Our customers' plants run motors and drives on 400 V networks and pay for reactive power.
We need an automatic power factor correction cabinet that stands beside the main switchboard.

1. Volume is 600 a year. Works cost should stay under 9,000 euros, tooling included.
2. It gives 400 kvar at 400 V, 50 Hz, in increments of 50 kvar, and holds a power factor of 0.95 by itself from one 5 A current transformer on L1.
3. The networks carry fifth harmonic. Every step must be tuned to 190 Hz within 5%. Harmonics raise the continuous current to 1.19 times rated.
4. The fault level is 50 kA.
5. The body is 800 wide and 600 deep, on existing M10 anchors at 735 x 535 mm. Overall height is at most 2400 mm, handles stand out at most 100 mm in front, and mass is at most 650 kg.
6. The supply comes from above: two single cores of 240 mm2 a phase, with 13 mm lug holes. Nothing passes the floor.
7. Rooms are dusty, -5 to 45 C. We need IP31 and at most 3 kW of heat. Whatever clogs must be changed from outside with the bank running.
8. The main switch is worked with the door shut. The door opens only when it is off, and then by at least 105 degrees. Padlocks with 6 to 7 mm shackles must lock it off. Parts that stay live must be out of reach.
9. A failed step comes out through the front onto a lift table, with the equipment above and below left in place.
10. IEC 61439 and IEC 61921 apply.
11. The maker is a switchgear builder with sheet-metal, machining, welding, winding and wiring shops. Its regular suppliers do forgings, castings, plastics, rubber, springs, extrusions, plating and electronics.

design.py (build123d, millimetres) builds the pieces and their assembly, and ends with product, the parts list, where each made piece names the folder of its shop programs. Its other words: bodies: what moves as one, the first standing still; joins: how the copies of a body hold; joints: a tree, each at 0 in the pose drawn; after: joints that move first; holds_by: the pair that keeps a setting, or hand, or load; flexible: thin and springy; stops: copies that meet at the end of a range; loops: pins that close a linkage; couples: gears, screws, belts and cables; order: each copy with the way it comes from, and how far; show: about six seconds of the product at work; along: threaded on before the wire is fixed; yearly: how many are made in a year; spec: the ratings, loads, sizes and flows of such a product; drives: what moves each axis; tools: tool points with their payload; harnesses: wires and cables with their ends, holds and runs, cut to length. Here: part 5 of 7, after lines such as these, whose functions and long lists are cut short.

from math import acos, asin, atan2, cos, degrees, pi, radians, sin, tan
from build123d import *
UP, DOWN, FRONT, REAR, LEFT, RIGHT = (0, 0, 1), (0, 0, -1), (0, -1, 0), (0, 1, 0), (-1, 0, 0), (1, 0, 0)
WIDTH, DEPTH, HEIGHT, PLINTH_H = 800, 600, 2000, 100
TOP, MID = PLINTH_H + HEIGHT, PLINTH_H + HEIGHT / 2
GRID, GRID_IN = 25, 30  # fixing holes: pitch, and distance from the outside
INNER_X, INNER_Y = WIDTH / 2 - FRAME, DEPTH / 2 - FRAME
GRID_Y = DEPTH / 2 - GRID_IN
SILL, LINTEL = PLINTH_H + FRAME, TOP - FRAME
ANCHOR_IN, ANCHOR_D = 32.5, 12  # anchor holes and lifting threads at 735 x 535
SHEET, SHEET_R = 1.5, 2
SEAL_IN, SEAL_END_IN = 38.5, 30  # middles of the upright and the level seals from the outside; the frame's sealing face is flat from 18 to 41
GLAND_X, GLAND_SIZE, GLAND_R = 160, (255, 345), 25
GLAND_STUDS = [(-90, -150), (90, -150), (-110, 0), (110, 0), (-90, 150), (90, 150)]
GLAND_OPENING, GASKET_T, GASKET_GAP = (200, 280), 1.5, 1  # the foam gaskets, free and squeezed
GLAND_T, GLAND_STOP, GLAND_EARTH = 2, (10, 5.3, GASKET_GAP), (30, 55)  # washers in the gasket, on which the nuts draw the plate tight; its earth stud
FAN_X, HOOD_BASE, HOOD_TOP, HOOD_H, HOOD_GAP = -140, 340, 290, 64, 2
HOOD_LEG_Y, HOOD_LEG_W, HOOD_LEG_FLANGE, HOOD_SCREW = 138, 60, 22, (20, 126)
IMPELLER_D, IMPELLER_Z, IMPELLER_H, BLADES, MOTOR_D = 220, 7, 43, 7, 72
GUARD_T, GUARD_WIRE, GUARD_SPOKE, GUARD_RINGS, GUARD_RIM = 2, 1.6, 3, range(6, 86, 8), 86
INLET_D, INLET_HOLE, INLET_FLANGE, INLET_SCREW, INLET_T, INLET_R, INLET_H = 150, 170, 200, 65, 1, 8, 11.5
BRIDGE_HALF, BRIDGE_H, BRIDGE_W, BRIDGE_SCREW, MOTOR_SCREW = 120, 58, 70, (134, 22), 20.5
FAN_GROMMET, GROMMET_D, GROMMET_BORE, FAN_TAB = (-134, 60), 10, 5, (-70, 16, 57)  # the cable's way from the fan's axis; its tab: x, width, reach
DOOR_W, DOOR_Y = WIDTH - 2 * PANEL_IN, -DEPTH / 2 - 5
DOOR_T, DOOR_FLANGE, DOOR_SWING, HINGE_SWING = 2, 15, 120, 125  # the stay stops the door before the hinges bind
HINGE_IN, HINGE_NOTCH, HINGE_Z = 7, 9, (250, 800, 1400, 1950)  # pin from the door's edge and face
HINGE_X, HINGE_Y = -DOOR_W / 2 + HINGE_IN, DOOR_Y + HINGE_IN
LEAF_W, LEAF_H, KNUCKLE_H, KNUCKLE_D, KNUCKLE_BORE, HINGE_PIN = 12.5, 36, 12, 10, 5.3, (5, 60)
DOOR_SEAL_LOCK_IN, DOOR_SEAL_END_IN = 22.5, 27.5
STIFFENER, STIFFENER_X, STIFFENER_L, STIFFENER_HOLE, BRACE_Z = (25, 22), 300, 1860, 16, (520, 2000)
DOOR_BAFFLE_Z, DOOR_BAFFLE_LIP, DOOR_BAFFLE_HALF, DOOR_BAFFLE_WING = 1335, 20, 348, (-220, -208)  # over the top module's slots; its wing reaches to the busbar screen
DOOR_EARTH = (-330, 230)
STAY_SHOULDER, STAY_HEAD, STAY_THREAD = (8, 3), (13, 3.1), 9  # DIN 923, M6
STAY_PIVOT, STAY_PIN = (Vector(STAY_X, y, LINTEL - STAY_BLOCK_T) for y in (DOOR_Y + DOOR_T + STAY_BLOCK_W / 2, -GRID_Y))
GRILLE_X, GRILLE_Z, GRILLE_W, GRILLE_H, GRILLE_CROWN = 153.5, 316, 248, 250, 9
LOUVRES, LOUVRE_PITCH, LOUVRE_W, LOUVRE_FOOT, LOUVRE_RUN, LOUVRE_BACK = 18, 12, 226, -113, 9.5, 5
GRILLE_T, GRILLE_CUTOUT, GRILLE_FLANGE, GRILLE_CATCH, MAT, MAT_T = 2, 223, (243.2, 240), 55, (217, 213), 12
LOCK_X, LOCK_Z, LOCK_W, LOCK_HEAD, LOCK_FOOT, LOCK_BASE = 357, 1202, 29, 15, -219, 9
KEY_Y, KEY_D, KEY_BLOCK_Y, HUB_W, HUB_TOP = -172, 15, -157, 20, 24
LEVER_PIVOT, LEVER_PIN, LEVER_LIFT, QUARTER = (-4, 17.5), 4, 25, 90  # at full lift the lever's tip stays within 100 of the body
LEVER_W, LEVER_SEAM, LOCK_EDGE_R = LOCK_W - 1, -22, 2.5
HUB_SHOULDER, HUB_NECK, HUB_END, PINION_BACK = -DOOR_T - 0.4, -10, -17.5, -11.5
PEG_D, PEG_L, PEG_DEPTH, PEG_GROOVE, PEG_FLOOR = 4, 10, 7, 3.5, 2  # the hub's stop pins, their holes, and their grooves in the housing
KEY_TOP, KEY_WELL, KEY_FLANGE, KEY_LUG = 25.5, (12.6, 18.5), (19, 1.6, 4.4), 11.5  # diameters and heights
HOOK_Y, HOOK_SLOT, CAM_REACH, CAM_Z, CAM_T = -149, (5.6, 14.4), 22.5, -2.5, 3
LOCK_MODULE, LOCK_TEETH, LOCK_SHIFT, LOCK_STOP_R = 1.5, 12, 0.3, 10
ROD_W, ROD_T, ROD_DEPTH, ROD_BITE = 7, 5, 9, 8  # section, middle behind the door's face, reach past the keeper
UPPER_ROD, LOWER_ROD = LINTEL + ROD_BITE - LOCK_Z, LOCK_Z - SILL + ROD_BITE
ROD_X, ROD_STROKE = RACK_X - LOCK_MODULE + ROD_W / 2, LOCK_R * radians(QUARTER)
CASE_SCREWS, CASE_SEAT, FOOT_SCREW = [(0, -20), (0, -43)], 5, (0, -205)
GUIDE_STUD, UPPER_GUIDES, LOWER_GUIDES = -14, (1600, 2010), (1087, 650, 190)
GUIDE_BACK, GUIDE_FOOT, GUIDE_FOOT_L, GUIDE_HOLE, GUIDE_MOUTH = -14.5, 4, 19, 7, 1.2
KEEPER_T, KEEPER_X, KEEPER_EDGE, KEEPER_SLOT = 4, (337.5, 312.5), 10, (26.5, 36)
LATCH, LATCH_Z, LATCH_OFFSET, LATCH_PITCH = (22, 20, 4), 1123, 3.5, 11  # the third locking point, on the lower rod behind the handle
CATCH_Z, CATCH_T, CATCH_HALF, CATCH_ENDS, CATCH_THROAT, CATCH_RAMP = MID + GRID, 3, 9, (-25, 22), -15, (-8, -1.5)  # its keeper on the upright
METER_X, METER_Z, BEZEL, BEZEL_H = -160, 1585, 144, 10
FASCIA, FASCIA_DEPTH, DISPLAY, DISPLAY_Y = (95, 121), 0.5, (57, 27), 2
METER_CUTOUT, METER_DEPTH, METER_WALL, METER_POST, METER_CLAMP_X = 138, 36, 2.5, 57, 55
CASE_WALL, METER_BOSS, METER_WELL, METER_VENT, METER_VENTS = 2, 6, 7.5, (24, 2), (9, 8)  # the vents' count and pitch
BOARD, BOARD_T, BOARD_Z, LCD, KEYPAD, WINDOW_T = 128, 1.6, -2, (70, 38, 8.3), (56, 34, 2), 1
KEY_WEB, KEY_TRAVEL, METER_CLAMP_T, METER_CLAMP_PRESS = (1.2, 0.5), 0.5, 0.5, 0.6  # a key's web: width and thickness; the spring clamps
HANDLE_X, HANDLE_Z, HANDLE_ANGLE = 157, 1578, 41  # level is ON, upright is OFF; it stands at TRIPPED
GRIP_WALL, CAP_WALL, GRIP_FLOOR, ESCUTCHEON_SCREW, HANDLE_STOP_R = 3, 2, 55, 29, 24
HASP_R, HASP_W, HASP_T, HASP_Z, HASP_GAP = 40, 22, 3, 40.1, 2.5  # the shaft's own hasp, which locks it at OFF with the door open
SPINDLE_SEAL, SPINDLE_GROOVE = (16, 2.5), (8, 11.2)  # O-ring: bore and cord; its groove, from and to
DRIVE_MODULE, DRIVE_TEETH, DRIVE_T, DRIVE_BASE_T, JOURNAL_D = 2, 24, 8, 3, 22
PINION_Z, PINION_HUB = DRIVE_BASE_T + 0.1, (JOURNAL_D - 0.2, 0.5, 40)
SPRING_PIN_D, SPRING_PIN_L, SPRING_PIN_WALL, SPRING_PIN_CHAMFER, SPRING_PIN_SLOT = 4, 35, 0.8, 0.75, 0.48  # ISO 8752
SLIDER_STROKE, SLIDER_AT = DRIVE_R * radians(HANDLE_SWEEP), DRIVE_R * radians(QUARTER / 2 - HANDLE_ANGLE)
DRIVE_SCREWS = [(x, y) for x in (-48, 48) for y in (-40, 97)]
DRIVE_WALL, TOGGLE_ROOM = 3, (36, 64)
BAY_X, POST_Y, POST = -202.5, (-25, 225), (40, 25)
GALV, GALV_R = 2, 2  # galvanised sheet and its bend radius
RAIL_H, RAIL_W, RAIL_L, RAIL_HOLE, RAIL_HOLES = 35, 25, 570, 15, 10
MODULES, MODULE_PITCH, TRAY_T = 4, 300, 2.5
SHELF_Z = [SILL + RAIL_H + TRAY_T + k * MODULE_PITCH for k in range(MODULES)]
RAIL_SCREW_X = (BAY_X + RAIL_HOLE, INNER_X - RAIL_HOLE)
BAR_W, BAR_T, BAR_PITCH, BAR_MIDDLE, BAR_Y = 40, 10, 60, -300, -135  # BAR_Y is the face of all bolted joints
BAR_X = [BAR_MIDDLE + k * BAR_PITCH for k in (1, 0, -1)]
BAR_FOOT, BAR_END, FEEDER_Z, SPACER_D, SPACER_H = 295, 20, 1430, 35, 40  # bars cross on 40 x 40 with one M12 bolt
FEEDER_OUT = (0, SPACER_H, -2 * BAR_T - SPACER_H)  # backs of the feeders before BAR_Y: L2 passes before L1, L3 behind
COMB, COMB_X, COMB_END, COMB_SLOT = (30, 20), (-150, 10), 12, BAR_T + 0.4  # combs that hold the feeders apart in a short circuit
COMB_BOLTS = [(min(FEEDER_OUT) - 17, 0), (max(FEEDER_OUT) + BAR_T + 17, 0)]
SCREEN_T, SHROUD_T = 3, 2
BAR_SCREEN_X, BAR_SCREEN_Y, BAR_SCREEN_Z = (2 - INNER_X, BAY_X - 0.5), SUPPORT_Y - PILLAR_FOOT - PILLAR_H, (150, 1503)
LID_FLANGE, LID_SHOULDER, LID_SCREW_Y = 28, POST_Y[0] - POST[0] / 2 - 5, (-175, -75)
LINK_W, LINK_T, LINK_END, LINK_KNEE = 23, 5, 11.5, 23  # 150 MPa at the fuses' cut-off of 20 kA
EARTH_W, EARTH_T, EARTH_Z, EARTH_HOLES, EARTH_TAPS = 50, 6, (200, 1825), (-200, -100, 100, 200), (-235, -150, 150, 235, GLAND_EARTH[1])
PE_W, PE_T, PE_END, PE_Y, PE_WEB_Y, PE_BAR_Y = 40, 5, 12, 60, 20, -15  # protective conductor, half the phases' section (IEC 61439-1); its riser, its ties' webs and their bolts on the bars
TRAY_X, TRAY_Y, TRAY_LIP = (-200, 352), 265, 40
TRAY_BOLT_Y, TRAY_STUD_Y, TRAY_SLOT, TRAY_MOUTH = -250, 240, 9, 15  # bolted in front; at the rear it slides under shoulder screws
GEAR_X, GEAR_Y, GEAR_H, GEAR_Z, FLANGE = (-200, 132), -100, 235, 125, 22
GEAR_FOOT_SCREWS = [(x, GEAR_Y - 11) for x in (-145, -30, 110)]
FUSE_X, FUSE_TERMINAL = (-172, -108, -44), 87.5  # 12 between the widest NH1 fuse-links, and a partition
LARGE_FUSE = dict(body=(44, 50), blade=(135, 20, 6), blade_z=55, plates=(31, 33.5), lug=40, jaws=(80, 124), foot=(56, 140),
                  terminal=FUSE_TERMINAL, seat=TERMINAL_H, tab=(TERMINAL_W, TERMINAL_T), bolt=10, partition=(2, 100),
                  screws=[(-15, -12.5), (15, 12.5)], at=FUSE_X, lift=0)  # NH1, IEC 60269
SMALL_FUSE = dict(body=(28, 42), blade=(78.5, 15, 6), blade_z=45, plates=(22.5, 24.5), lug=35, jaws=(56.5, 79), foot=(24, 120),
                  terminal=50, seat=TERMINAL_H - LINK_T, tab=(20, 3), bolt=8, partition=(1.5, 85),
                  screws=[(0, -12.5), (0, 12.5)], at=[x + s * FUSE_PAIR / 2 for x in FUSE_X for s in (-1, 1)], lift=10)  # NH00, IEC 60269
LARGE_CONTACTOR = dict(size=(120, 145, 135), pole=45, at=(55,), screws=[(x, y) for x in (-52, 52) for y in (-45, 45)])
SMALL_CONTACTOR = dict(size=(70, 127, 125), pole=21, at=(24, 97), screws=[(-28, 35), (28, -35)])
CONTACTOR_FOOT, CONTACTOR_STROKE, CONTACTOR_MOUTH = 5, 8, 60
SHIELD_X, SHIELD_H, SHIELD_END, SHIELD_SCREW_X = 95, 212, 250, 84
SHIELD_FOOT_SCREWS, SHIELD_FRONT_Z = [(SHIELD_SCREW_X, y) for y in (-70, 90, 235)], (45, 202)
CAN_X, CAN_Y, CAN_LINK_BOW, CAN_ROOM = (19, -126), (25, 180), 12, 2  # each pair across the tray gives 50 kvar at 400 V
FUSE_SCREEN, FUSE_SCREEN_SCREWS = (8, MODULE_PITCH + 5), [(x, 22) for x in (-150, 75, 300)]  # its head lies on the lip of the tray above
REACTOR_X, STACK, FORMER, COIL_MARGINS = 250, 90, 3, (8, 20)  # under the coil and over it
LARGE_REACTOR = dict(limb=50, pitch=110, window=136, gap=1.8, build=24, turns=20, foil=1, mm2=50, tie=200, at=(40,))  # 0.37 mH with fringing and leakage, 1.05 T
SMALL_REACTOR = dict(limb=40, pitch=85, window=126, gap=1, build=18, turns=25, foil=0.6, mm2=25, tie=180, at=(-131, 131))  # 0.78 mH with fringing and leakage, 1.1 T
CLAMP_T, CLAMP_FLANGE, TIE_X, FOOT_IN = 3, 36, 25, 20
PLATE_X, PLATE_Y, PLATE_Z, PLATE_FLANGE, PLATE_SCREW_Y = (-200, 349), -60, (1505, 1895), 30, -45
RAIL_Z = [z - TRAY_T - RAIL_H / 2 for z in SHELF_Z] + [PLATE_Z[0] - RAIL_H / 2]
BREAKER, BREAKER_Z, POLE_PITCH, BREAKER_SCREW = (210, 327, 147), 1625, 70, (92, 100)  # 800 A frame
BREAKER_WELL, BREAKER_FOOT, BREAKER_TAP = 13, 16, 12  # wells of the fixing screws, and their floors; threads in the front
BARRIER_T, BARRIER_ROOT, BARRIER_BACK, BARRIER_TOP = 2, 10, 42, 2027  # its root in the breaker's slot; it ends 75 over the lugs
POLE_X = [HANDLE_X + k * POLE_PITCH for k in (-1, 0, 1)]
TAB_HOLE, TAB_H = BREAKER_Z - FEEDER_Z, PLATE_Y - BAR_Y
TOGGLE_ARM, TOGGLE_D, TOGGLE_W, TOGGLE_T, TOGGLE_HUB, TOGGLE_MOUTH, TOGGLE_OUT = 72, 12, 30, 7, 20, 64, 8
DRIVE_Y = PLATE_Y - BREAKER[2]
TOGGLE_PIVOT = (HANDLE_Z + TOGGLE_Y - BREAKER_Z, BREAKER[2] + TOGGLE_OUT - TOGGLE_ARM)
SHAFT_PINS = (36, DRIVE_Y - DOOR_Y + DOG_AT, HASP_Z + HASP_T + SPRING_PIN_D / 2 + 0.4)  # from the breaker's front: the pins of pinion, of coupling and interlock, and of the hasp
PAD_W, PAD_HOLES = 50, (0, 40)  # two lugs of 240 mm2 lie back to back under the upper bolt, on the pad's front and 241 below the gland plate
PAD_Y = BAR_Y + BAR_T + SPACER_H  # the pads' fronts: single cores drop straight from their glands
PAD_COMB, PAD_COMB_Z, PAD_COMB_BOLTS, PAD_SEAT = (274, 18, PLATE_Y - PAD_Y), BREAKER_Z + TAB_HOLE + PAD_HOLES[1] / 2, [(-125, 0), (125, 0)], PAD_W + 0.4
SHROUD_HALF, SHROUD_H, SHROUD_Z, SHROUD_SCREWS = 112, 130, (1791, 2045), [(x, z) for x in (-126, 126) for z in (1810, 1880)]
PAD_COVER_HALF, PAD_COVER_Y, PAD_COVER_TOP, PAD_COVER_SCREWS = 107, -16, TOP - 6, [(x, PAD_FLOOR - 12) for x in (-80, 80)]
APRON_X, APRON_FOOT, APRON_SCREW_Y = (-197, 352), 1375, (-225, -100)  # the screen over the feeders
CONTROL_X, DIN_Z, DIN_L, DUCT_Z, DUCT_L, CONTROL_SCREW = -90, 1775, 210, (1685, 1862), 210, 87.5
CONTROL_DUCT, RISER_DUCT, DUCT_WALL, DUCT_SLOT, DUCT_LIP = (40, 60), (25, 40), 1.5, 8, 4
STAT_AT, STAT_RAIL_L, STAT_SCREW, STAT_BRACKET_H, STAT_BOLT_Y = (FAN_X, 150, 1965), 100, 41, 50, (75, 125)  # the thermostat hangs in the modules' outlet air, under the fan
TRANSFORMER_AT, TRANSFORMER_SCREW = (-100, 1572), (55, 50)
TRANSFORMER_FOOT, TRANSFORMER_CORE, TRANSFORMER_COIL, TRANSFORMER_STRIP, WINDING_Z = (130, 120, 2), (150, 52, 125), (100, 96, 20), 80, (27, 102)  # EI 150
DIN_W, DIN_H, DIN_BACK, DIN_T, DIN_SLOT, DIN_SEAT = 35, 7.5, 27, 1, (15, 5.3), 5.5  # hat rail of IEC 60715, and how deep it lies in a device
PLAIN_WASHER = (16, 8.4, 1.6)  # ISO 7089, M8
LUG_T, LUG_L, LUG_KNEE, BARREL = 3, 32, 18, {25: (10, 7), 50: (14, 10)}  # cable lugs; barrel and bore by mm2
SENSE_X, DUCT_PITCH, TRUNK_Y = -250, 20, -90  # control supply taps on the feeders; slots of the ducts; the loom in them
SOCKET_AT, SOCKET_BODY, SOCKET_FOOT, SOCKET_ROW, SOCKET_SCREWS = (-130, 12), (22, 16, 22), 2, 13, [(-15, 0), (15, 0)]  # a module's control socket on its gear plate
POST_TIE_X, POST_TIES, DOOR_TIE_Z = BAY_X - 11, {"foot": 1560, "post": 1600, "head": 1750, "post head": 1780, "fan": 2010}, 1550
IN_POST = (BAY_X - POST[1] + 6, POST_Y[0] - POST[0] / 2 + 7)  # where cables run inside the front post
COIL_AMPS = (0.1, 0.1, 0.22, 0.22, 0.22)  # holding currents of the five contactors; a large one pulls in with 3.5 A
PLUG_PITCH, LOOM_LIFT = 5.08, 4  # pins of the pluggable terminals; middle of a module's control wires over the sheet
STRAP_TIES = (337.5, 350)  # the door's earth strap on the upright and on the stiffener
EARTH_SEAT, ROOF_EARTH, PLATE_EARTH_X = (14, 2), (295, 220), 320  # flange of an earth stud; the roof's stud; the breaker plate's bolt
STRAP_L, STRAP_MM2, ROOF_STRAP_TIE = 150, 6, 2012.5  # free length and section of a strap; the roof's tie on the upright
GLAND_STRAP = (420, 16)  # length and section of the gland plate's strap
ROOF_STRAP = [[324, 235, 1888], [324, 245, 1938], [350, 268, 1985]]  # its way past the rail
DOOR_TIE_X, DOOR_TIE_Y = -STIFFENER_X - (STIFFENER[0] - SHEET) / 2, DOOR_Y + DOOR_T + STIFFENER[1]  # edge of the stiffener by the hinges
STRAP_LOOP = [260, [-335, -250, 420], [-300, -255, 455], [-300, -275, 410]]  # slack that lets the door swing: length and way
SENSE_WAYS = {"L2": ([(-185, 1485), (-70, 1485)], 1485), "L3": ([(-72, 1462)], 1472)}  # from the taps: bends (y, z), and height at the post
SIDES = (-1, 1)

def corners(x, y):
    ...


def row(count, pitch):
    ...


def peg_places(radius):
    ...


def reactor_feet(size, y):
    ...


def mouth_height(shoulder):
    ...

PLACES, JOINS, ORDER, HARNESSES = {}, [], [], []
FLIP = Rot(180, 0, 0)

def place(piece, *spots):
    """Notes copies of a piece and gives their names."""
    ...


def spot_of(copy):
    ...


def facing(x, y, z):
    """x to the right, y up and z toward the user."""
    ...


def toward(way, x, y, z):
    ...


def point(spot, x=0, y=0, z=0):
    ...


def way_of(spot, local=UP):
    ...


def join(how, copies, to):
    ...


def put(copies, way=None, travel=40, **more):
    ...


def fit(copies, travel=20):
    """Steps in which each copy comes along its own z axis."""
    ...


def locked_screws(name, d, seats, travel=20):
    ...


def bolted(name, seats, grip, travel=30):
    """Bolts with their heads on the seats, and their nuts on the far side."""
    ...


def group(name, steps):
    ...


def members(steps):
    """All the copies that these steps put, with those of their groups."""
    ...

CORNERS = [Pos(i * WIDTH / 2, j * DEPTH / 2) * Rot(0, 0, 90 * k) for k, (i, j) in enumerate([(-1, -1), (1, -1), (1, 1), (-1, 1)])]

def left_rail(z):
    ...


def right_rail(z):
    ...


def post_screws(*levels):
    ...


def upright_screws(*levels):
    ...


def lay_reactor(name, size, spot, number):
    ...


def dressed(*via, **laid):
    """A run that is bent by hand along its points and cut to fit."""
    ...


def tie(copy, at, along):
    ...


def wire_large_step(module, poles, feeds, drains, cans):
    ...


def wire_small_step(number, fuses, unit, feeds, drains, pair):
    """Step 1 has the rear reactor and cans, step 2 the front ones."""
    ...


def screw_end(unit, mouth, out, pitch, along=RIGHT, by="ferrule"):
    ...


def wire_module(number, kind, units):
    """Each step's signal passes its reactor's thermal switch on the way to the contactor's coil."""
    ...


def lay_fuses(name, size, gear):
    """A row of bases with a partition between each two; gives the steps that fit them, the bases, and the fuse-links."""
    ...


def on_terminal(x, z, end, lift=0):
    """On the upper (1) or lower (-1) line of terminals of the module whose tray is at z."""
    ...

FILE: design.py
def lay_gear(number, z, name, kind):
    """The gear plate is dressed on the bench. Gives it, its contactors, its terminals with their lugs, and the fuse-links."""
    gear, socket, contactors = lambda x: facing(x, GEAR_Y, z + GEAR_Z), Pos(SOCKET_AT[0], GEAR_Y + SOCKET_AT[1], z + GEAR_H), []
    fitting, bases, fuses = lay_fuses("Fuse", LARGE_FUSE, gear) if number > 1 else lay_fuses("Small fuse", SMALL_FUSE, gear)
    steps = (put(place("Gear plate", Pos(0, GEAR_Y, z))) + fit(place("Module socket", socket))
             + fit(place("Socket screw", *[socket * Pos(*p, SOCKET_FOOT) for p in SOCKET_SCREWS])) + fitting)
    for x in kind["at"]:
        unit = place(f"{name} contactor", gear(x)) + place(f"{name} armature", gear(x) * Pos(0, 0, kind["size"][2]))
        if kind is LARGE_CONTACTOR:
            unit += place("Contactor terminal", *[gear(x + u) * Rot(0, 0, turn) for turn in (0, 180) for u in row(3, kind["pole"])])
        contactors.append(unit[0])
        steps += put(unit, FRONT, 20) + fit(place("Contactor screw", *[gear(x) * Pos(*p, CONTACTOR_FOOT) for p in kind["screws"]]), 150)
    if kind is LARGE_CONTACTOR:
        poles = [kind["at"][0] + u for u in row(3, kind["pole"])]
        for phase, pole in zip((2, 1, 0), poles):
            steps += fit(place(f"Contactor link L{phase + 1}", on_terminal(FUSE_X[phase], z, -1)), 60)
            steps += fit(place("Fuse bolt", on_terminal(FUSE_X[phase], z, -1, LINK_T))) + fit(place("Contactor bolt", on_terminal(pole, z, -1, LINK_T)))
        terminals, lugs = unit[2:5], place("Large lug", *[on_terminal(x, z, 1) for x in poles])  # the upper terminals are the load side
        steps += fit(lugs) + fit(place("Contactor bolt", *[on_terminal(x, z, 1, LUG_T) for x in poles]))
    else:
        upper, lower = ([spot_of(base) * Pos(0, s * SMALL_FUSE["terminal"], SMALL_FUSE["seat"]) for base in bases] for s in (1, -1))
        terminals, lugs = bases, place("Angled lug", *[spot * Rot(0, 0, 180) for spot in lower])
        steps += fit(lugs + place("Fuse fork", *[gear(x) * Pos(0, 0, SMALL_FUSE["seat"]) for x in FUSE_X]))
        steps += fit(place("Small fuse bolt", *[spot * Pos(0, 0, LINK_T) for spot in upper], *[spot * Pos(0, 0, LUG_T) for spot in lower]), 45)
    return group(f"gear plate {number}", steps), contactors, list(zip(terminals, lugs)), fuses


def lay_module(number, z):
    """The lowest module has two steps of 50 kvar, each with its own fuses, the others one of 100."""
    name, kind, size = ("Large", LARGE_CONTACTOR, LARGE_REACTOR) if number > 1 else ("Small", SMALL_CONTACTOR, SMALL_REACTOR)
    shelf, (gear, contactors, terminals, fuses), leads, cans = Pos(0, 0, z), lay_gear(number, z, name, kind), [], []
    tray, clinched = place("Module tray", shelf), place("Screen nut", *[toward(REAR, x, TRAY_T - TRAY_Y, z + h) for x, h in FUSE_SCREEN_SCREWS])
    join("press", clinched, tray)  # clinched
    steps = put(tray) + fit(clinched) + put(gear, UP) + put(place("Heat shield", Pos(SHIELD_X, 0, z)), path=[[0, 9, 0], [400, 0, 0]])
    steps += fit(place("Module screw", *[shelf * Pos(*p, -TRAY_T) * FLIP for p in GEAR_FOOT_SCREWS + SHIELD_FOOT_SCREWS]))
    steps += put(place("Module nut", *[shelf * Pos(*p, GALV) for p in GEAR_FOOT_SCREWS]), path=[[0, 0, 10], [300, 0, 0]])
    steps += fit(place("Module nut", *[shelf * Pos(*p, SHEET) for p in SHIELD_FOOT_SCREWS]))
    steps += fit(place("Plate screw", *[toward(REAR, SHIELD_SCREW_X, GEAR_Y + GALV + SHEET, z + v) for v in SHIELD_FRONT_Z]))
    for k, y in enumerate(size["at"]):
        reactor, *flags = lay_reactor(name, size, shelf * Pos(REACTOR_X, y), f"{number}{'ab'[k]}")
        leads.append(flags)
        nuts = place("Reactor nut", *[shelf * Pos(*p, CLAMP_T) for p in reactor_feet(size, y)])
        steps += put(reactor, UP, 300) + put(nuts[:2], path=[[-30, 0, 0], [0, 0, 45], [0, 550, 0]]) + put(nuts[2:], RIGHT)
        steps += fit(place("Reactor bolt", *[shelf * Pos(*p, -TRAY_T) * FLIP for p in reactor_feet(size, y)]))
    for y in CAN_Y:
        spots = [shelf * Pos(x, y) for x in CAN_X]
        cans.append(place("Capacitor terminal", *spots))
        for spot, terminal in zip(spots, cans[-1]):
            steps += put(place("Capacitor", spot) + [terminal], UP)
            steps += fit(place("Capacitor nut", spot * Pos(0, 0, -TRAY_T) * FLIP))
    if number > 1:
        wire_large_step(number, terminals, *leads[0], cans)
    else:
        for k, unit in enumerate(contactors):
            wire_small_step(k + 1, terminals[k::2], unit, *leads[1 - k], cans[1 - k])
    wire_module(number, kind, contactors)
    ORDER.extend(put(group(f"module {number}", steps + fit(fuses, 40)), FRONT, 600))
    for x, s in zip(RAIL_SCREW_X, SIDES):
        ORDER.extend(fit(place("Bond bolt", shelf * Pos(x, TRAY_BOLT_Y)), 70)
                     + put(place("Bond nut", shelf * Pos(x, TRAY_BOLT_Y, -TRAY_T - GALV) * FLIP), path=[[0, 0, -18], [-s * RAIL_W, 0, 0], [0, -60, 0]]))
    for phase, (bar, fuse) in enumerate(zip(BAR_X, FUSE_X)):
        seat = on_terminal(fuse, z, 1, LINK_T)
        ORDER.extend(put(place(f"Tap link L{phase + 1}", on_terminal(bar, z, 1)), path=[[0, -60, 0], [GRID, 0, 0], [0, -100, 0]])
                     + fit(place("Tap bolt", on_terminal(bar, z, 1, LINK_T)), 30)
                     + (fit(place("Fuse bolt", seat)) if number > 1 else put(place("Tap nut", seat * Pos(0, 0, -2 * LINK_T) * FLIP), UP) + fit(place("Fork bolt", seat), 30)))


def lay_drive():
    face = facing(HANDLE_X, DRIVE_Y, HANDLE_Z)
    turn = face * Rot(0, 0, HANDLE_ANGLE)
    pinion, shaft = place("Drive pinion", turn), place("Drive shaft", turn)
    place("Shaft hasp", turn * Pos(0, 0, HASP_Z))
    pins = place("Shaft pin", *[turn * toward(RIGHT, SPRING_PIN_L / 2, 0, z) * Rot(0, 0, 90) for z in SHAFT_PINS])
    join("press", pins, shaft)
    return (fit(place("Drive base", face)) + fit(place("Drive slider", face * Pos(0, SLIDER_AT, PINION_Z))) + fit(pinion)
            + fit(place("Drive cover", face * Pos(0, 0, DRIVE_BASE_T)), 50) + put(place("Hasp staple", face), LEFT, 30)
            + fit(place("Drive screw", *[face * Pos(x, y, DRIVE_BASE_T + DRIVE_WALL + HASP_T * (x < 0)) for x, y in DRIVE_SCREWS])))


def lay_pads():
    """Spacers set them back under the roof's opening, and the comb takes the force of a short circuit. Their nuts are captive, so all is tightened from the door."""
    tabs, comb = [facing(x, BAR_Y, BREAKER_Z + TAB_HOLE) for x in POLE_X], facing(HANDLE_X, PAD_Y, PAD_COMB_Z)
    behind = lambda z, up=0: [tab * Pos(0, up, -z) for tab in tabs]
    front, back, seats, washer = BAR_T + SPACER_H, 2 * BAR_T + SPACER_H, [comb * Pos(*p) for p in PAD_COMB_BOLTS], PLAIN_WASHER[2]
    steps = put(place("Pad comb", comb), UP, 80) + fit(place("Pad comb washer", *seats)) + bolted("Pad comb", [seat * Pos(0, 0, washer) for seat in seats], washer + PAD_COMB[2] + GALV, 60)
    for phase, spot in enumerate(behind(back), 1):
        pad, nuts = place("Incoming pad", spot * Rot(0, 0, 90)), place("Pad nut", *[spot * Pos(0, y) * FLIP for y in PAD_HOLES])
        join("press", nuts, pad)  # clinched
        steps += put(group(f"pad {phase}", put(pad) + fit(nuts)), path=[[0, -25, 0], [0, 0, 100]])
    return (steps + put(place("Feeder spacer", *behind(front)), UP, 100) + fit(place("Long bar bolt", *tabs), 80)
            + fit(place("Cable bolt", *behind(front, PAD_HOLES[1])), 50))


def earth_wire(mm2):
    return ["PE", "a.1", "b.1", f"{mm2} mm2 green-yellow flex"]


RAIL_DEVICES = {"End stop": (8, 45, 30, 20, 22, 0), "Control fuse holder": (35, 80, 60, 45, 40, 2), "Control breaker": (35.6, 85, 68, 45, 44, 2),
                "Thermostat": (50, 67, 41, 45, 28, 3), "Current terminal": (16.4, 66, 45, 33, 32, 2), "Signal terminal": (12.4, 47.7, 42, 33.4, 31.5, 2),
                "Fan terminal": (15.6, 47.7, 42, 33.4, 31.5, 3), "Neutral terminal": (20.8, 47.7, 42, 33.4, 31.5, 4)}
RAIL_ROW = ["End stop", "Control fuse holder", "Control breaker", "Current terminal", *["Signal terminal"] * 3, "Fan terminal", "Neutral terminal", "End stop"]


def lay_rail(piece, spot, length, screw, names, way):
    rail = place(piece, spot)
    x, slid_on = -sum(RAIL_DEVICES[name][0] for name in names) / 2, []
    for name in names:
        w = RAIL_DEVICES[name][0]
        device = place(name, spot * Pos(x + w / 2, 0, DIN_H - DIN_SEAT))
        join("clamp", device, rail)
        slid_on += put(device, way, (length + w) / 2 - way[0] * (x + w / 2) + 2)  # each has a spring foot, and clips on and off from the front
        x += w
    return fit(rail) + fit(place("Plate screw", *[spot * Pos(s * screw, 0, DIN_T) for s in SIDES])) + slid_on[::way[0]]


def lay_thermostat():
    """One contact starts the fan, beside the controller's relay; the other trips the breaker."""
    level = PLATE_Z[1] + RAIL_H / 2
    unit = group("thermostat", put(place("Thermostat bracket", Pos(STAT_AT)))
                 + lay_rail("Short DIN rail", facing(*STAT_AT), STAT_RAIL_L, STAT_SCREW, ["End stop", "Thermostat", "End stop"], RIGHT))
    ORDER.extend(put(unit, path=[[0, 0, 10], [-350, 0, 0]]) + fit(place("Module screw", *[toward(LEFT, BAY_X - GALV, y, level) for y in STAT_BOLT_Y]))
                 + fit(place("Module nut", *[toward(RIGHT, BAY_X + GALV, y, level) for y in STAT_BOLT_Y])))

def lay_breaker_plate():
    on_plate = lambda x, z: facing(x, PLATE_Y, z)
    back, ends = on_plate(HANDLE_X, BREAKER_Z), [s * CONTROL_SCREW for s in SIDES]
    unit = (place("Main breaker", back) + place("Breaker toggle", back * Pos(0, *TOGGLE_PIVOT) * Rot(-degrees(asin(SLIDER_AT / TOGGLE_ARM)), 0, 0))
            + place("Breaker terminal", *[on_plate(x, BREAKER_Z) * Rot(0, 0, turn) for turn in (0, 180) for x in POLE_X]))
    plate = place("Breaker plate", on_plate(0, sum(PLATE_Z) / 2))
    clinched = place("Breaker nut", *[back * Pos(*p, -GALV) * FLIP for p in corners(*BREAKER_SCREW)])
    join("press", clinched, plate)  # clinched
    steps = put(plate) + fit(clinched) + put(unit, FRONT)
    steps += fit(place("Breaker screw", *[back * Pos(*p, BREAKER_FOOT) for p in corners(*BREAKER_SCREW)]), 160) + lay_drive() + lay_pads()
    spot = on_plate(*TRANSFORMER_AT)
    steps += fit(place("Control transformer", spot) + place("Transformer winding", spot) + place("Transformer terminal", spot))
    steps += fit(place("Plate screw", *[spot * Pos(*p, TRANSFORMER_FOOT[2]) for p in corners(*TRANSFORMER_SCREW)]), 135)
    steps += lay_rail("DIN rail", on_plate(CONTROL_X, DIN_Z), DIN_L, CONTROL_SCREW, RAIL_ROW, LEFT)
    ducts = [on_plate(CONTROL_X, z) for z in DUCT_Z]
    steps += fit(place("Control duct", *ducts)) + fit(place("Duct screw", *[d * Pos(x, 0, DUCT_WALL) for d in ducts for x in ends]), 70)
    head = PLATE_Z[1] + RAIL_H / 2
    edge_screws = lambda way, z: fit(place("Rail screw", *[toward(way, x, PLATE_SCREW_Y, z + way[2] * GALV) for x in RAIL_SCREW_X]))
    ORDER.extend(put(group("breaker plate", steps), FRONT, 320) + edge_screws(UP, PLATE_Z[0]))
    ORDER.extend(put(place("Head rail", left_rail(head), right_rail(head)), path=[[0, 0, 3], [0, -620, 0]])
                 + edge_screws(DOWN, PLATE_Z[1]) + post_screws(head) + upright_screws(head))
    for phase, (bar, spacer) in enumerate(zip(FEEDER_OUT, (None, 0, -BAR_T - SPACER_H))):
        joints = [facing(x, BAR_Y, FEEDER_Z) for x in (BAR_X[phase], POLE_X[phase])]
        way = REAR if bar < 0 else FRONT
        if spacer is not None:
            ORDER.extend(put(place("Feeder spacer", *[j * Pos(0, 0, spacer) for j in joints]), way, 20))
        ORDER.extend(put(place(f"Feeder L{phase + 1}", joints[0] * Pos(0, 0, bar)), way, 20))
        for joint in joints:
            ORDER.extend(fit(place("Long bar bolt" if phase else "Bar bolt", joint * Pos(0, 0, max(bar + BAR_T, 0))), 80)
                         + fit(place("Bar nut", joint * Pos(0, 0, min(bar, -BAR_T)) * FLIP)))
        if phase:
            ORDER.extend(fit(place("Sense screw", toward(way, SENSE_X, BAR_Y - bar - (BAR_T if bar > 0 else 0), FEEDER_Z))))  # on the tap's ring lug
    under = [Plane((x, BAR_Y, FEEDER_Z - BAR_W / 2), FRONT, UP).location for x in COMB_X]
    above = [spot * Pos(0, 0, BAR_W) * FLIP for spot in under]
    on_backs = lambda combs: [spot * Pos(*p, -COMB[1] / 2) * FLIP for spot in combs for p in COMB_BOLTS]
    ORDER.extend(put(place("Feeder comb", *under), DOWN, 15) + put(place("Feeder comb", *above), UP, 15)
                 + fit(place("Comb bolt", *on_backs(under)), 72) + fit(place("Comb nut", *on_backs(above)), 15))


def lay_earth_bar(name, side, z, joint):
    """The upper bar, by the roof's gland plate, takes the customer's conductor. A copper tie joins each bar to the riser."""
    spot = Plane((side * INNER_X, 0, z), REAR, (-side, 0, 0)).location
    way_in, riser = ([0, 400, 0], BAY_X + PE_T) if side > 0 else ([-250, 0, 0], BAY_X)
    ORDER.extend(put(place(f"{name} earth tie", Pos(0, 0, z)), path=[way_in]) + bolted("Tap", [toward(RIGHT, riser, PE_Y, joint)], 2 * PE_T)
                 + put(place("Earth bar", spot), FRONT, 620))
    for end, taps in ((-GRID_Y, EARTH_TAPS[:2]), (GRID_Y, EARTH_TAPS[2:])):
        ORDER.extend(fit(place("Earth screw", *[spot * Pos(x, 0, EARTH_T) for x in taps]))  # the straps' ring lugs lie under their washers
                     + fit(place("Earth bar screw", *[spot * Pos(end, y, EARTH_T) for y in row(2, GRID)])))
    ORDER.extend(bolted("Tap", [spot * Pos(PE_BAR_Y, 0, EARTH_T + PE_T)], EARTH_T + PE_T, 60))
    if side > 0:
        ORDER.extend(bolted("Bond", [facing(PLATE_EARTH_X, PLATE_Y, z)], GALV + PE_T, 50))


def bar_tap(bar, tap, out):
    spot = spot_of(f"Earth bar-{bar}")
    return {"on": f"Earth bar-{bar}", "by": "ring M6", "at": point(spot, EARTH_TAPS[tap], 0, EARTH_T), "out": out, "row": way_of(spot)}


def stud_end(stud, out, seat=EARTH_SEAT[1]):
    return {"on": stud, "by": "ring M6", "at": point(spot_of(stud), z=seat), "out": out, "row": way_of(spot_of(stud))}


def lay_earth_stud(sheet, spot):
    """Its flange and thread are capped while the sheet is coated."""
    stud = place("Earth stud", spot)
    join("weld", stud, sheet)  # stud weld
    return stud[0], fit(stud) + fit(place("Earth nut", spot * Pos(0, 0, EARTH_SEAT[1])))  # the strap's ring lug lies under the nut


def earth_strap(name, after, tap, stud, way=(), length=STRAP_L, mm2=STRAP_MM2, **holds):
    """Its free end is long enough to be bolted on before its cover is closed."""
    fixed = ["a", *way, *holds]
    HARNESSES.append({"name": name, "after": after, "ends": {"a": tap, "b": stud}, "holds": holds, "wires": [earth_wire(mm2)],
                      "runs": [dressed(*fixed)] * bool(holds) + [[fixed[-1], length, "b"]]})


def lay_screens(pillar_ends):
    shroud = facing(HANDLE_X, PLATE_Y, 0)
    lips = [facing(0, -TRAY_Y, z) for z in SHELF_Z]
    ORDER.extend(put(place("Busbar screen", Pos(0, BAR_SCREEN_Y, 0)), FRONT, 100) + fit(place("Pillar screw", *pillar_ends))
                 + put(place("Busbar lid", Pos(0, 0, BAR_SCREEN_Z[1])), path=[[0, 0, RAIL_H], [-250, 0, 0]])
                 + fit(place("Module screw", *[toward(LEFT, BAY_X - SHROUD_T, y, RAIL_Z[-1]) for y in LID_SCREW_Y]))
                 + fit(place("Module nut", *[toward(RIGHT, BAY_X + GALV, y, RAIL_Z[-1]) for y in LID_SCREW_Y]))
                 + put(place("Feeder screen", Pos(0, 0, PLATE_Z[0])), FRONT, 260)
                 + fit(place("Tray screw", *[Pos(x, y, PLATE_Z[0] + SHROUD_T) for x in RAIL_SCREW_X for y in APRON_SCREW_Y]))
                 + fit(place("Module screen", *lips), 60)
                 + fit(place("Screen screw", *[lip * Pos(*p, SCREEN_T) for lip in lips for p in FUSE_SCREEN_SCREWS]))
                 + put(place("Pad cover", Pos(HANDLE_X, 0, 0)), UP, 340)
                 + fit(place("Plate screw", *[toward(REAR, HANDLE_X + x, PAD_COVER_Y + SHROUD_T / 2, z) for x, z in PAD_COVER_SCREWS]))
                 + put(place("Phase barrier", *[Plane((HANDLE_X + x - BARRIER_T / 2, PLATE_Y, PAD_COMB_Z), REAR, RIGHT).location for x in row(2, POLE_PITCH)]), FRONT, 300)
                 + fit(place("Terminal shroud", shroud * Pos(0, SHROUD_Z[0])), 260)
                 + fit(place("Plate screw", *[shroud * Pos(*p, SHROUD_T) for p in SHROUD_SCREWS])))


def on_door(x, z, out=0):
    return facing(x, DOOR_Y - out, z)


def lay_controller():
    spot, posts = on_door(METER_X, METER_Z), corners(METER_POST, METER_POST)
    bezel, board = place("Controller bezel", spot), place("Controller board", spot * Pos(0, 0, BOARD_Z) * Rot(0, 180, 0))
    window = place("Display window", spot * Pos(0, DISPLAY_Y, BEZEL_H - METER_WALL - WINDOW_T))
    display = place("Display", spot * Pos(0, DISPLAY_Y, BOARD_Z))
    join("glue", window, bezel)
    join("solder", display, board)  # by its row of pins
    unit = group("controller", put(bezel) + put(window, REAR) + put(place("Keypad", spot), REAR) + put(group("board", put(board) + fit(display)), REAR)
                 + put(place("Controller case", spot), REAR) + fit(place("Controller screw", *[spot * Pos(*p, BOARD_Z - BOARD_T - CASE_WALL) * FLIP for p in posts]), 50))
    sides = [spot, spot * Rot(0, 0, 180)]
    return (put(unit, FRONT, 60) + put(place("Controller clamp", *sides), REAR)
            + fit(place("Clamp screw", *[s * Pos(METER_CLAMP_X, 0, -METER_DEPTH - METER_CLAMP_T) * FLIP for s in sides])))


def lay_breaker_handle():
    spot = on_door(HANDLE_X, HANDLE_Z)
    turn = spot * Rot(0, 0, HANDLE_ANGLE)
    grip, cap = place("Handle grip", turn), place("Handle cap", turn)
    join("snap", cap, grip)
    shaft = group("shaft", put(["Drive shaft-1"]) + fit(["Shaft pin-2"], 30))  # in the shop it is pinned in the drive, and the door is hung open and shut over it at OFF
    spindle = group("spindle", put(place("Handle coupling", turn)) + fit(place("Spindle seal", turn * Pos(0, 0, sum(SPINDLE_GROOVE) / 2)), 60))
    return (fit(place("Handle plate", spot)) + put(spindle, REAR, 80) + put(shaft, REAR) + put(place("Interlock plate", spot), REAR, 110)
            + fit(place("Handle plate screw", *[spot * Pos(*p, -DOOR_T - GALV) * FLIP for p in corners(ESCUTCHEON_SCREW, ESCUTCHEON_SCREW)]))
            + fit(["Shaft pin-3"], 40) + put(["Shaft hasp-1"], REAR)
            + fit(place("Handle hub", turn), 60) + fit(grip) + fit(place("Grip bolt", turn * Pos(0, 0, GRIP_FLOOR + GRIP_WALL))) + fit(cap))


LOCK = on_door(LOCK_X, LOCK_Z)
GUIDES = {"Upper": [on_door(LOCK_X + ROD_X, z) for z in UPPER_GUIDES], "Lower": [on_door(LOCK_X - ROD_X, z) for z in LOWER_GUIDES]}


def lay_lock():
    key, hub = LOCK * Pos(0, KEY_Y), place("Lock hub", LOCK)
    axle = place("Lever pin", LOCK * toward(RIGHT, -LEVER_W / 2, *LEVER_PIVOT))
    pegs = place("Hub stop pin", *[LOCK * Pos(*p, LOCK_BASE - PEG_GROOVE + 0.3 + PEG_L) * FLIP for p in peg_places(LOCK_STOP_R)])
    join("press", axle + pegs, hub)
    lever = group("lever", put(hub) + fit(pegs) + fit(place("Lock lever", LOCK), 40) + fit(axle, 35))
    insert = put(place("Key insert", key), REAR) + put(place("Key seal", key * Pos(0, 0, KEY_FLANGE[1] / 2)), REAR)
    steps = put(group("swing handle", put(place("Lock housing", LOCK)) + insert + put(lever, FRONT)), FRONT)
    steps += put(place("Key cam", key), path=[[0, 0, -4], [0, 30, 0]]) + fit(place("Lock nut", key * Pos(0, 0, CAM_Z - CAM_T) * FLIP))
    steps += put(place("Lock pinion", LOCK), REAR) + fit(place("Lock nut", LOCK * Pos(0, 0, PINION_BACK) * FLIP))
    for (name, guides), turn, way in zip(GUIDES.items(), (0, 180), (UP, DOWN)):
        rod = group(f"{name.lower()} rod", put(place(f"{name} lock rod", LOCK * Rot(0, 0, turn))) + put(place("Rod guide", *guides), way, LOWER_ROD))
        steps += put(rod, REAR) + fit(place("Guide nut", *[g * Pos(GUIDE_STUD, 0, -DOOR_T - GUIDE_FOOT) * FLIP for g in guides]))
    screws = place("Lock screw", *[LOCK * Pos(*p, -CASE_SEAT) * FLIP for p in CASE_SCREWS], LOCK * Pos(*FOOT_SCREW, -DOOR_T) * FLIP)
    return steps + put(place("Lock case", LOCK), REAR) + fit(screws)


def lay_centre_keeper():
    spot = Plane((INNER_X - CATCH_T, -GRID_Y, CATCH_Z), REAR, RIGHT).location
    ORDER.extend(put(place("Centre keeper", spot), FRONT, 60) + fit(place("Keeper screw", *[spot * Pos(0, y) * FLIP for y in row(2, GRID)])))


def lay_centre_latch():
    spot = on_door(LOCK_X - ROD_X + LATCH_OFFSET, LATCH_Z, -ROD_DEPTH - ROD_T / 2 - LATCH[2]) * Rot(0, 0, 90)
    way = [[-90, 0, 0], [0, 0, RAIL_Z[0] - LATCH_Z], [0, DEPTH, 0]]  # in the shop it is screwed on with the door open
    return (put(place("Centre latch", spot), path=[[-LATCH[1], 0, 0], [0, 15, 0], *way])
            + put(place("Latch screw", *[spot * Pos(x, LATCH_OFFSET) * FLIP for x in row(2, LATCH_PITCH)]), path=[[0, 8, 0], [-LATCH[1], 0, 0], [0, 9, 0], *way]))


def lay_stay():
    under = Pos(STAY_PIN) * FLIP
    return (put(place("Stay block", Pos(STAY_PIN)), REAR) + fit(place("Stay block screw", *[under * Pos(x, 0) for x in row(2, 4 * GRID)]))
            + put(place("Door stay", Pos(STAY_PIVOT) * Pos(0, 0, -STAY_SHOULDER[1])), REAR, DEPTH + 20) + fit(place("Stay screw", Pos(STAY_PIVOT) * FLIP, under)))


def lay_door():
    inside = lambda x, z: on_door(x, z, -DOOR_T)
    upright = Rot(0, 0, 90)
    door = place("Door", on_door(0, MID))
    ribs = place("Door stiffener", *[inside(s * STIFFENER_X, MID) * upright for s in SIDES]) + place("Door brace", *[inside(0, z) for z in BRACE_Z])
    knuckles = place("Hinge knuckle", *[Pos(HINGE_X, HINGE_Y, z + v) for z in HINGE_Z for v in (LEAF_H / 2, -LEAF_H / 2 - KNUCKLE_H - 0.5)])
    studs = place("Guide stud", *[g * Pos(GUIDE_STUD, 0, -DOOR_T) * FLIP for pair in GUIDES.values() for g in pair])
    stud, earthing = lay_earth_stud(door, inside(*DOOR_EARTH) * FLIP)
    lug = place("Stay lug", Pos(STAY_PIVOT))
    baffle = place("Door baffle", Pos(0, 0, DOOR_BAFFLE_Z))
    join("weld", door, ribs + baffle + knuckles + lug + studs)  # spot, MIG and stud welds
    steps = put(door) + put(ribs, REAR) + put(baffle + knuckles + lug, REAR) + fit(studs) + earthing
    left, right = SEAL_IN - WIDTH / 2, WIDTH / 2 - DOOR_SEAL_LOCK_IN
    for seals in (place("Door side seal", *[inside(x, MID) * upright for x in (left, right)]),
                  place("Door end seal", *[inside((left + right) / 2, MID + s * (HEIGHT / 2 - DOOR_SEAL_END_IN)) for s in SIDES])):
        join("glue", seals, door)
        steps += put(seals, REAR)
    grilles = [on_door(s * GRILLE_X, GRILLE_Z) for s in SIDES]
    frames, covers = place("Grille frame", *grilles), place("Grille cover", *grilles)
    for frame, cover in zip(frames, covers):
        join("snap", [frame], door)
        join("snap", [cover], [frame])
    steps += fit(frames) + fit(place("Filter mat", *[g * Pos(0, 0, LOUVRE_BACK - MAT_T) for g in grilles])) + fit(covers)
    steps += lay_lock() + lay_controller() + lay_breaker_handle()
    pins = place("Hinge pin", *[Pos(HINGE_X, HINGE_Y, z + LEAF_H / 2 + KNUCKLE_H) for z in HINGE_Z])
    for axle, knuckle in zip(pins, knuckles[::2]):
        join("rests", [axle], [knuckle])
    ORDER.extend(fit(pins, 65) + put(group("door", steps), FRONT, 120, aside={axle: [0, 0, 65] for axle in pins}))  # the pins are lifted while the door is offered up
    keepers = place("Keeper", Pos(KEEPER_X[0], -GRID_Y, LINTEL - KEEPER_T), Pos(KEEPER_X[1], -GRID_Y, SILL))
    screws = place("Keeper screw", *[toward(way, x - k * GRID, -GRID_Y, z + way[2] * KEEPER_T) for x, z, way in zip(KEEPER_X, (LINTEL, SILL), (DOWN, UP)) for k in (0, 1)])
    ORDER.extend(put(keepers, LEFT, 20) + fit(screws) + put(["Shaft pin-1"], path=[[200 * v for v in way_of(spot_of("Shaft pin-1"))], [200, 0, 0]]) + lay_centre_latch() + lay_stay())
    HARNESSES.append({"name": "Door earth", "after": "Hinge pin-1",
                      "ends": {"a": bar_tap(1, 0, UP), "b": stud_end(stud, UP)},
                      "holds": {"frame": tie("Upright-1", (3 - INNER_X, -GRID_Y, STRAP_TIES[0]), UP),
                                "door": tie("Door stiffener-1", (DOOR_TIE_X, DOOR_TIE_Y + LOOM_LIFT, STRAP_TIES[1]), DOWN)},
                      "runs": [dressed("a", [3 - INNER_X, EARTH_TAPS[0], STRAP_TIES[0] - 80], [3 - INNER_X, -GRID_Y, STRAP_TIES[0] - 40], "frame"),
                               {"via": ["frame", *STRAP_LOOP, "door"], "cover": "yellow sleeve"},
                               dressed("door", [DOOR_EARTH[0], DOOR_TIE_Y + LOOM_LIFT, STRAP_TIES[1] - 2 * GRID], "b")],
                      "wires": [earth_wire(STRAP_MM2)]})
    return members(steps) + pins + ["Stay screw-1"]


def lay_roof():
    top, fan, gland = Pos(0, 0, TOP), Pos(FAN_X, 0, TOP), Pos(GLAND_X, 0, TOP)
    roof, under = place("Roof", top), top * Pos(0, 0, -SHEET)
    seals = (place("Long roof seal", *[under * Pos(0, s * (DEPTH / 2 - SEAL_END_IN)) for s in SIDES])
             + place("Short roof seal", *[under * Pos(s * (WIDTH / 2 - SEAL_END_IN), 0) * Rot(0, 0, 90) for s in SIDES]))
    join("glue", seals, roof)
    hood, legs = place("Hood", fan * Pos(0, 0, HOOD_GAP)), place("Hood leg", *[fan * Rot(0, 0, turn) * Pos(0, HOOD_LEG_Y) for turn in (0, 180)])
    join("weld", legs, hood)  # spot welds
    blower = group("fan", put(place("Fan bridge", fan)) + put(place("Fan motor", fan) + place("Fan impeller", fan), DOWN, 70)
                   + locked_screws("Motor", 4, [fan * Pos(*p, BRIDGE_H) for p in corners(MOTOR_SCREW, MOTOR_SCREW)]))
    eye, seat = place("Grommet", fan * Pos(*FAN_GROMMET)), gland * Pos(0, 0, GASKET_GAP)
    plate, studs = place("Roof gland plate", seat), place("Gland plate stud", *[seat * Pos(*p, GLAND_T) * FLIP for p in GLAND_STUDS])
    bond = place("Gland earth stud", seat * Pos(*GLAND_EARTH, GLAND_T) * FLIP)
    join("press", studs + bond, plate)  # clinched
    plating = put(plate) + put(studs + bond, UP) + fit(place("Earth nut", seat * Pos(*GLAND_EARTH) * FLIP))  # the strap's ring lug lies under the nut
    stud, earthing = lay_earth_stud(roof, under * Pos(*ROOF_EARTH) * FLIP)
    inlet = fan * Pos(0, 0, -SHEET - GASKET_GAP)
    steps = (put(roof) + earthing + put(seals[:2], DOWN) + put(seals[2:], DOWN) + fit(eye) + put(place("Inlet gasket", inlet), DOWN)
             + put(place("Inlet ring", inlet), DOWN) + put(place("Fan guard", inlet * Pos(0, 0, -INLET_T)), DOWN)
             + fit(place("Inlet screw", *[inlet * Pos(*p, -INLET_T - GUARD_T) * FLIP for p in corners(INLET_SCREW, INLET_SCREW)]))
             + put(blower, UP) + fit(place("Fan screw", *[fan * Pos(*p, GALV) for p in corners(*BRIDGE_SCREW)]))
             + put(group("hood", put(hood) + put(legs, DOWN, 80)), UP, 80) + fit(place("Fan screw", *[fan * Pos(*p, -SHEET) * FLIP for p in corners(*HOOD_SCREW)]))
             + fit(place("Gland gasket", gland)) + fit(place("Gland stop washer", *[gland * Pos(*p) for p in GLAND_STUDS])) + put(group("gland plate", plating), UP)
             + fit(place("Gland plate nut", *[gland * Pos(*p, -SHEET) * FLIP for p in GLAND_STUDS])))
    ORDER.extend(put(group("roof", steps), UP) + fit(place("Roof screw", *[c * Pos(ANCHOR_IN, ANCHOR_IN, TOP) for c in CORNERS]), 30))
    wire_fan(fan)
    earth_strap("Roof earth", "Hinge pin-1", bar_tap(2, 3, UP), stud_end(stud, RIGHT), ROOF_STRAP, frame=tie("Upright-3", (INNER_X - 3, GRID_Y, ROOF_STRAP_TIE), UP))
    earth_strap("Gland plate earth", "Hinge pin-1", bar_tap(2, 4, REAR), stud_end(bond[0], REAR, GLAND_T), [], *GLAND_STRAP)


def wire_fan(fan):
    """The motor's own cable: beside the bridge, through the roof, down the front post and past a rail into the upper duct."""
    terminal, (u, v), level, duct_z = rail_end("Fan terminal-1", 1), FAN_GROMMET, BRIDGE_H - GALV / 2, DUCT_Z[1] + CONTROL_DUCT[0] / 4
    (x, y), clear, lane, rail, turn = IN_POST, IN_POST[0] - 45, terminal["at"][1], BAY_X - LOOM_LIFT, POST_TIES["fan"] - 2 * GRID
    HARNESSES.append({
        "name": "Fan", "after": "Roof screw-1",
        "ends": {"motor": {"on": "Fan motor-1", "by": "lead", "at": point(fan, 0, MOTOR_D / 2 + 1, level - 2.5), "out": [-0.4, 0.9, 0.17], "row": [0.91, 0.41, 0], "pitch": 1.5},
                 "rail": terminal},
        "holds": {"bridge": {**tie("Fan bridge-1", point(fan, FAN_TAB[0], v, level), LEFT), "after": "Motor screw-1"},
                  "roof": {"by": "Grommet-1", "at": point(fan, u, v, -SHEET / 2), "along": DOWN},
                  "post": tie("Bay post-1", (x, y, POST_TIES["fan"]), DOWN), "bay": tie("Head rail-2", (rail, lane, PLATE_Z[1] + RAIL_H / 2), DOWN)},
        "runs": [dressed("motor", point(fan, -12, v, level), "bridge", point(fan, u, v, level), "roof", [FAN_X + u, v, LINTEL - 15], [x, y, LINTEL - 15], "post",
                         [x, y, turn], [clear, y, turn], [clear, lane, turn], [rail, lane, turn], "bay"),
                 dressed("bay", [rail, lane, duct_z], [slot_by(terminal), lane, duct_z], "rail", **{"in": "Control duct-2"})],
        "cables": [{"kind": "3x0.5 cable", "d": 5.1, "from": "motor", "to": "rail",
                    "cores": [["FAN", "1", "1", "brown", 0.4], ["N230", "2", "2", "blue", 0.4], ["PE", "3", "3", "green-yellow"]]}]})


RAIL_TAGS = {"QF1": "Control fuse holder-1", "QF2": "Control breaker-1", "XA KL": "Current terminal-1", "XA 12": "Signal terminal-1",
             "XA 34": "Signal terminal-2", "XA 56": "Signal terminal-3", "XV": "Fan terminal-1", "XN": "Neutral terminal-1"}
LIVE, NEUTRAL, MAINS, FOREIGN = "1 mm2 red flex", "1 mm2 blue flex", "1 mm2 black flex", "1 mm2 orange flex"
CONTROL_WIRES = [  # two wires at one terminal share a twin ferrule
    ["U1", "QF1.1", "primary.1", MAINS, 1.3], ["GEN", "QF1.2", "primary.2", MAINS, 1.3],
    ["U1", "QF1.1", "J2.1", MAINS, 0.01], ["GEN", "QF1.2", "XA 12.1", MAINS, 0.01], ["U2", "XA 12.2", "J2.3", MAINS, 0.01],
    ["S1", "XA KL.1", "J3.1", "2.5 mm2 brown flex", 5], ["S2", "XA KL.2", "J3.2", "2.5 mm2 grey flex", 5],
    ["TC1 B", "secondary.1", "QF2 in.1", LIVE, 2], ["TC1 A", "secondary.2", "QF2 in.2", NEUTRAL, 2], ["TC1 A>PE", "secondary.2", "XV.3", "1 mm2 green-yellow flex"],
    ["L230", "QF2.1", "J1.2", LIVE, 1.3], ["L230", "QF2.1", "ST1.1", LIVE, 0.6], ["TRIP", "ST1.2", "QF.1", LIVE, 0.2],
    ["FAN", "ST1.3", "XV.1", LIVE, 0.4], ["FAN", "J1.9", "XV.1", LIVE, 0.4],
    ["N230", "QF2.2", "J1.1", NEUTRAL, 0.05], ["N230", "QF2.2", "XN.1", NEUTRAL, 1.3], ["N230", "XN.2", "XV.2", NEUTRAL, 0.4], ["N230", "XN.2", "QF.2", NEUTRAL, 0.2],
    *[["N230", f"XN.{3 + k // 2}", f"X{k + 1}.1", NEUTRAL, max(COIL_AMPS)] for k in range(MODULES)],
    *[[f"STEP{k}", f"J1.{k + 2}", pin, LIVE, COIL_AMPS[k - 1]] for k, pin in enumerate(("X1.2", "X1.3", "X2.2", "X3.2", "X4.2"), 1)],
    ["AL1", "J1.10", "XA 34.1", FOREIGN, 1], ["AL2", "J1.11", "XA 34.2", FOREIGN, 1], ["SD1", "QF.3", "XA 56.1", FOREIGN, 1], ["SD2", "QF.4", "XA 56.2", FOREIGN, 1],
]


def rail_end(unit, side):
    """The upper (1) or lower (-1) terminals of a device on the rail."""
    w, h, _, _, shoulder, poles = RAIL_DEVICES[unit.rpartition("-")[0]]
    return screw_end(unit, (0, side * h / 2, mouth_height(shoulder)), (0, 0, side), w / poles)


def slot_by(end):
    """The slot of the control ducts that is nearest to a terminal."""
    return min((CONTROL_X + x for x in row(DUCT_L // DUCT_PITCH, DUCT_PITCH)), key=lambda x: abs(x - end["at"][0]))

def wire_control_supply():
    """The unfused taps of L2 and L3 are sleeved and keep to the inside of the front post. The link stands in for a generator's contact."""
    fuse, link, (x, y) = rail_end("Control fuse holder-1", 1), rail_end("Signal terminal-1", 1), IN_POST
    taps = {f"L{k + 1}": {"on": f"Feeder L{k + 1}-1", "by": "ring M6", "at": point(spot), "out": UP, "row": way_of(spot)} for k, spot in enumerate(PLACES["Sense screw"], 1)}
    holds = {name: tie("Bay post-1", (x, y, POST_TIES[name]), UP) for name in ("foot", "head")}
    HARNESSES.append({"name": "Control supply", "after": "Sense screw-2", "ends": {**taps, "QF1": fuse}, "holds": holds,
                      "runs": [*[dressed(net, *[[SENSE_X, *p] for p in bends], [x - 14, y, z], [x, y, z + 14], "foot", cover="sleeve") for net, (bends, z) in SENSE_WAYS.items()],
                               dressed("foot", "head", [x - 20, y, POST_TIES["head"] + 2 * GRID], [x - 20, TRUNK_Y + 12, DUCT_Z[1]], [slot_by(fuse), TRUNK_Y + 12, DUCT_Z[1]],
                                       [slot_by(fuse), TRUNK_Y + 5, DUCT_Z[1] - 24], "QF1", cover="sleeve")],
                      "wires": [[net, f"{net}.1", f"QF1.{k}", "1.5 mm2 black 600 V", 1.3] for k, net in enumerate(taps, 1)]})
    x, y, z = link["at"]
    HARNESSES.append({"name": "Generator link", "after": "Sense screw-2",
                      "ends": {name: {"on": link["on"], "by": "ferrule", "at": [x + u, y, z], "out": UP} for name, u in zip("ab", row(2, link["pitch"]))},
                      "runs": [dressed("a", [x - 11, y, z + 32], [x + 11, y, z + 32], "b")], "wires": [["GEN>U2", "a.1", "b.1", "1 mm2 black", 0.01]]})
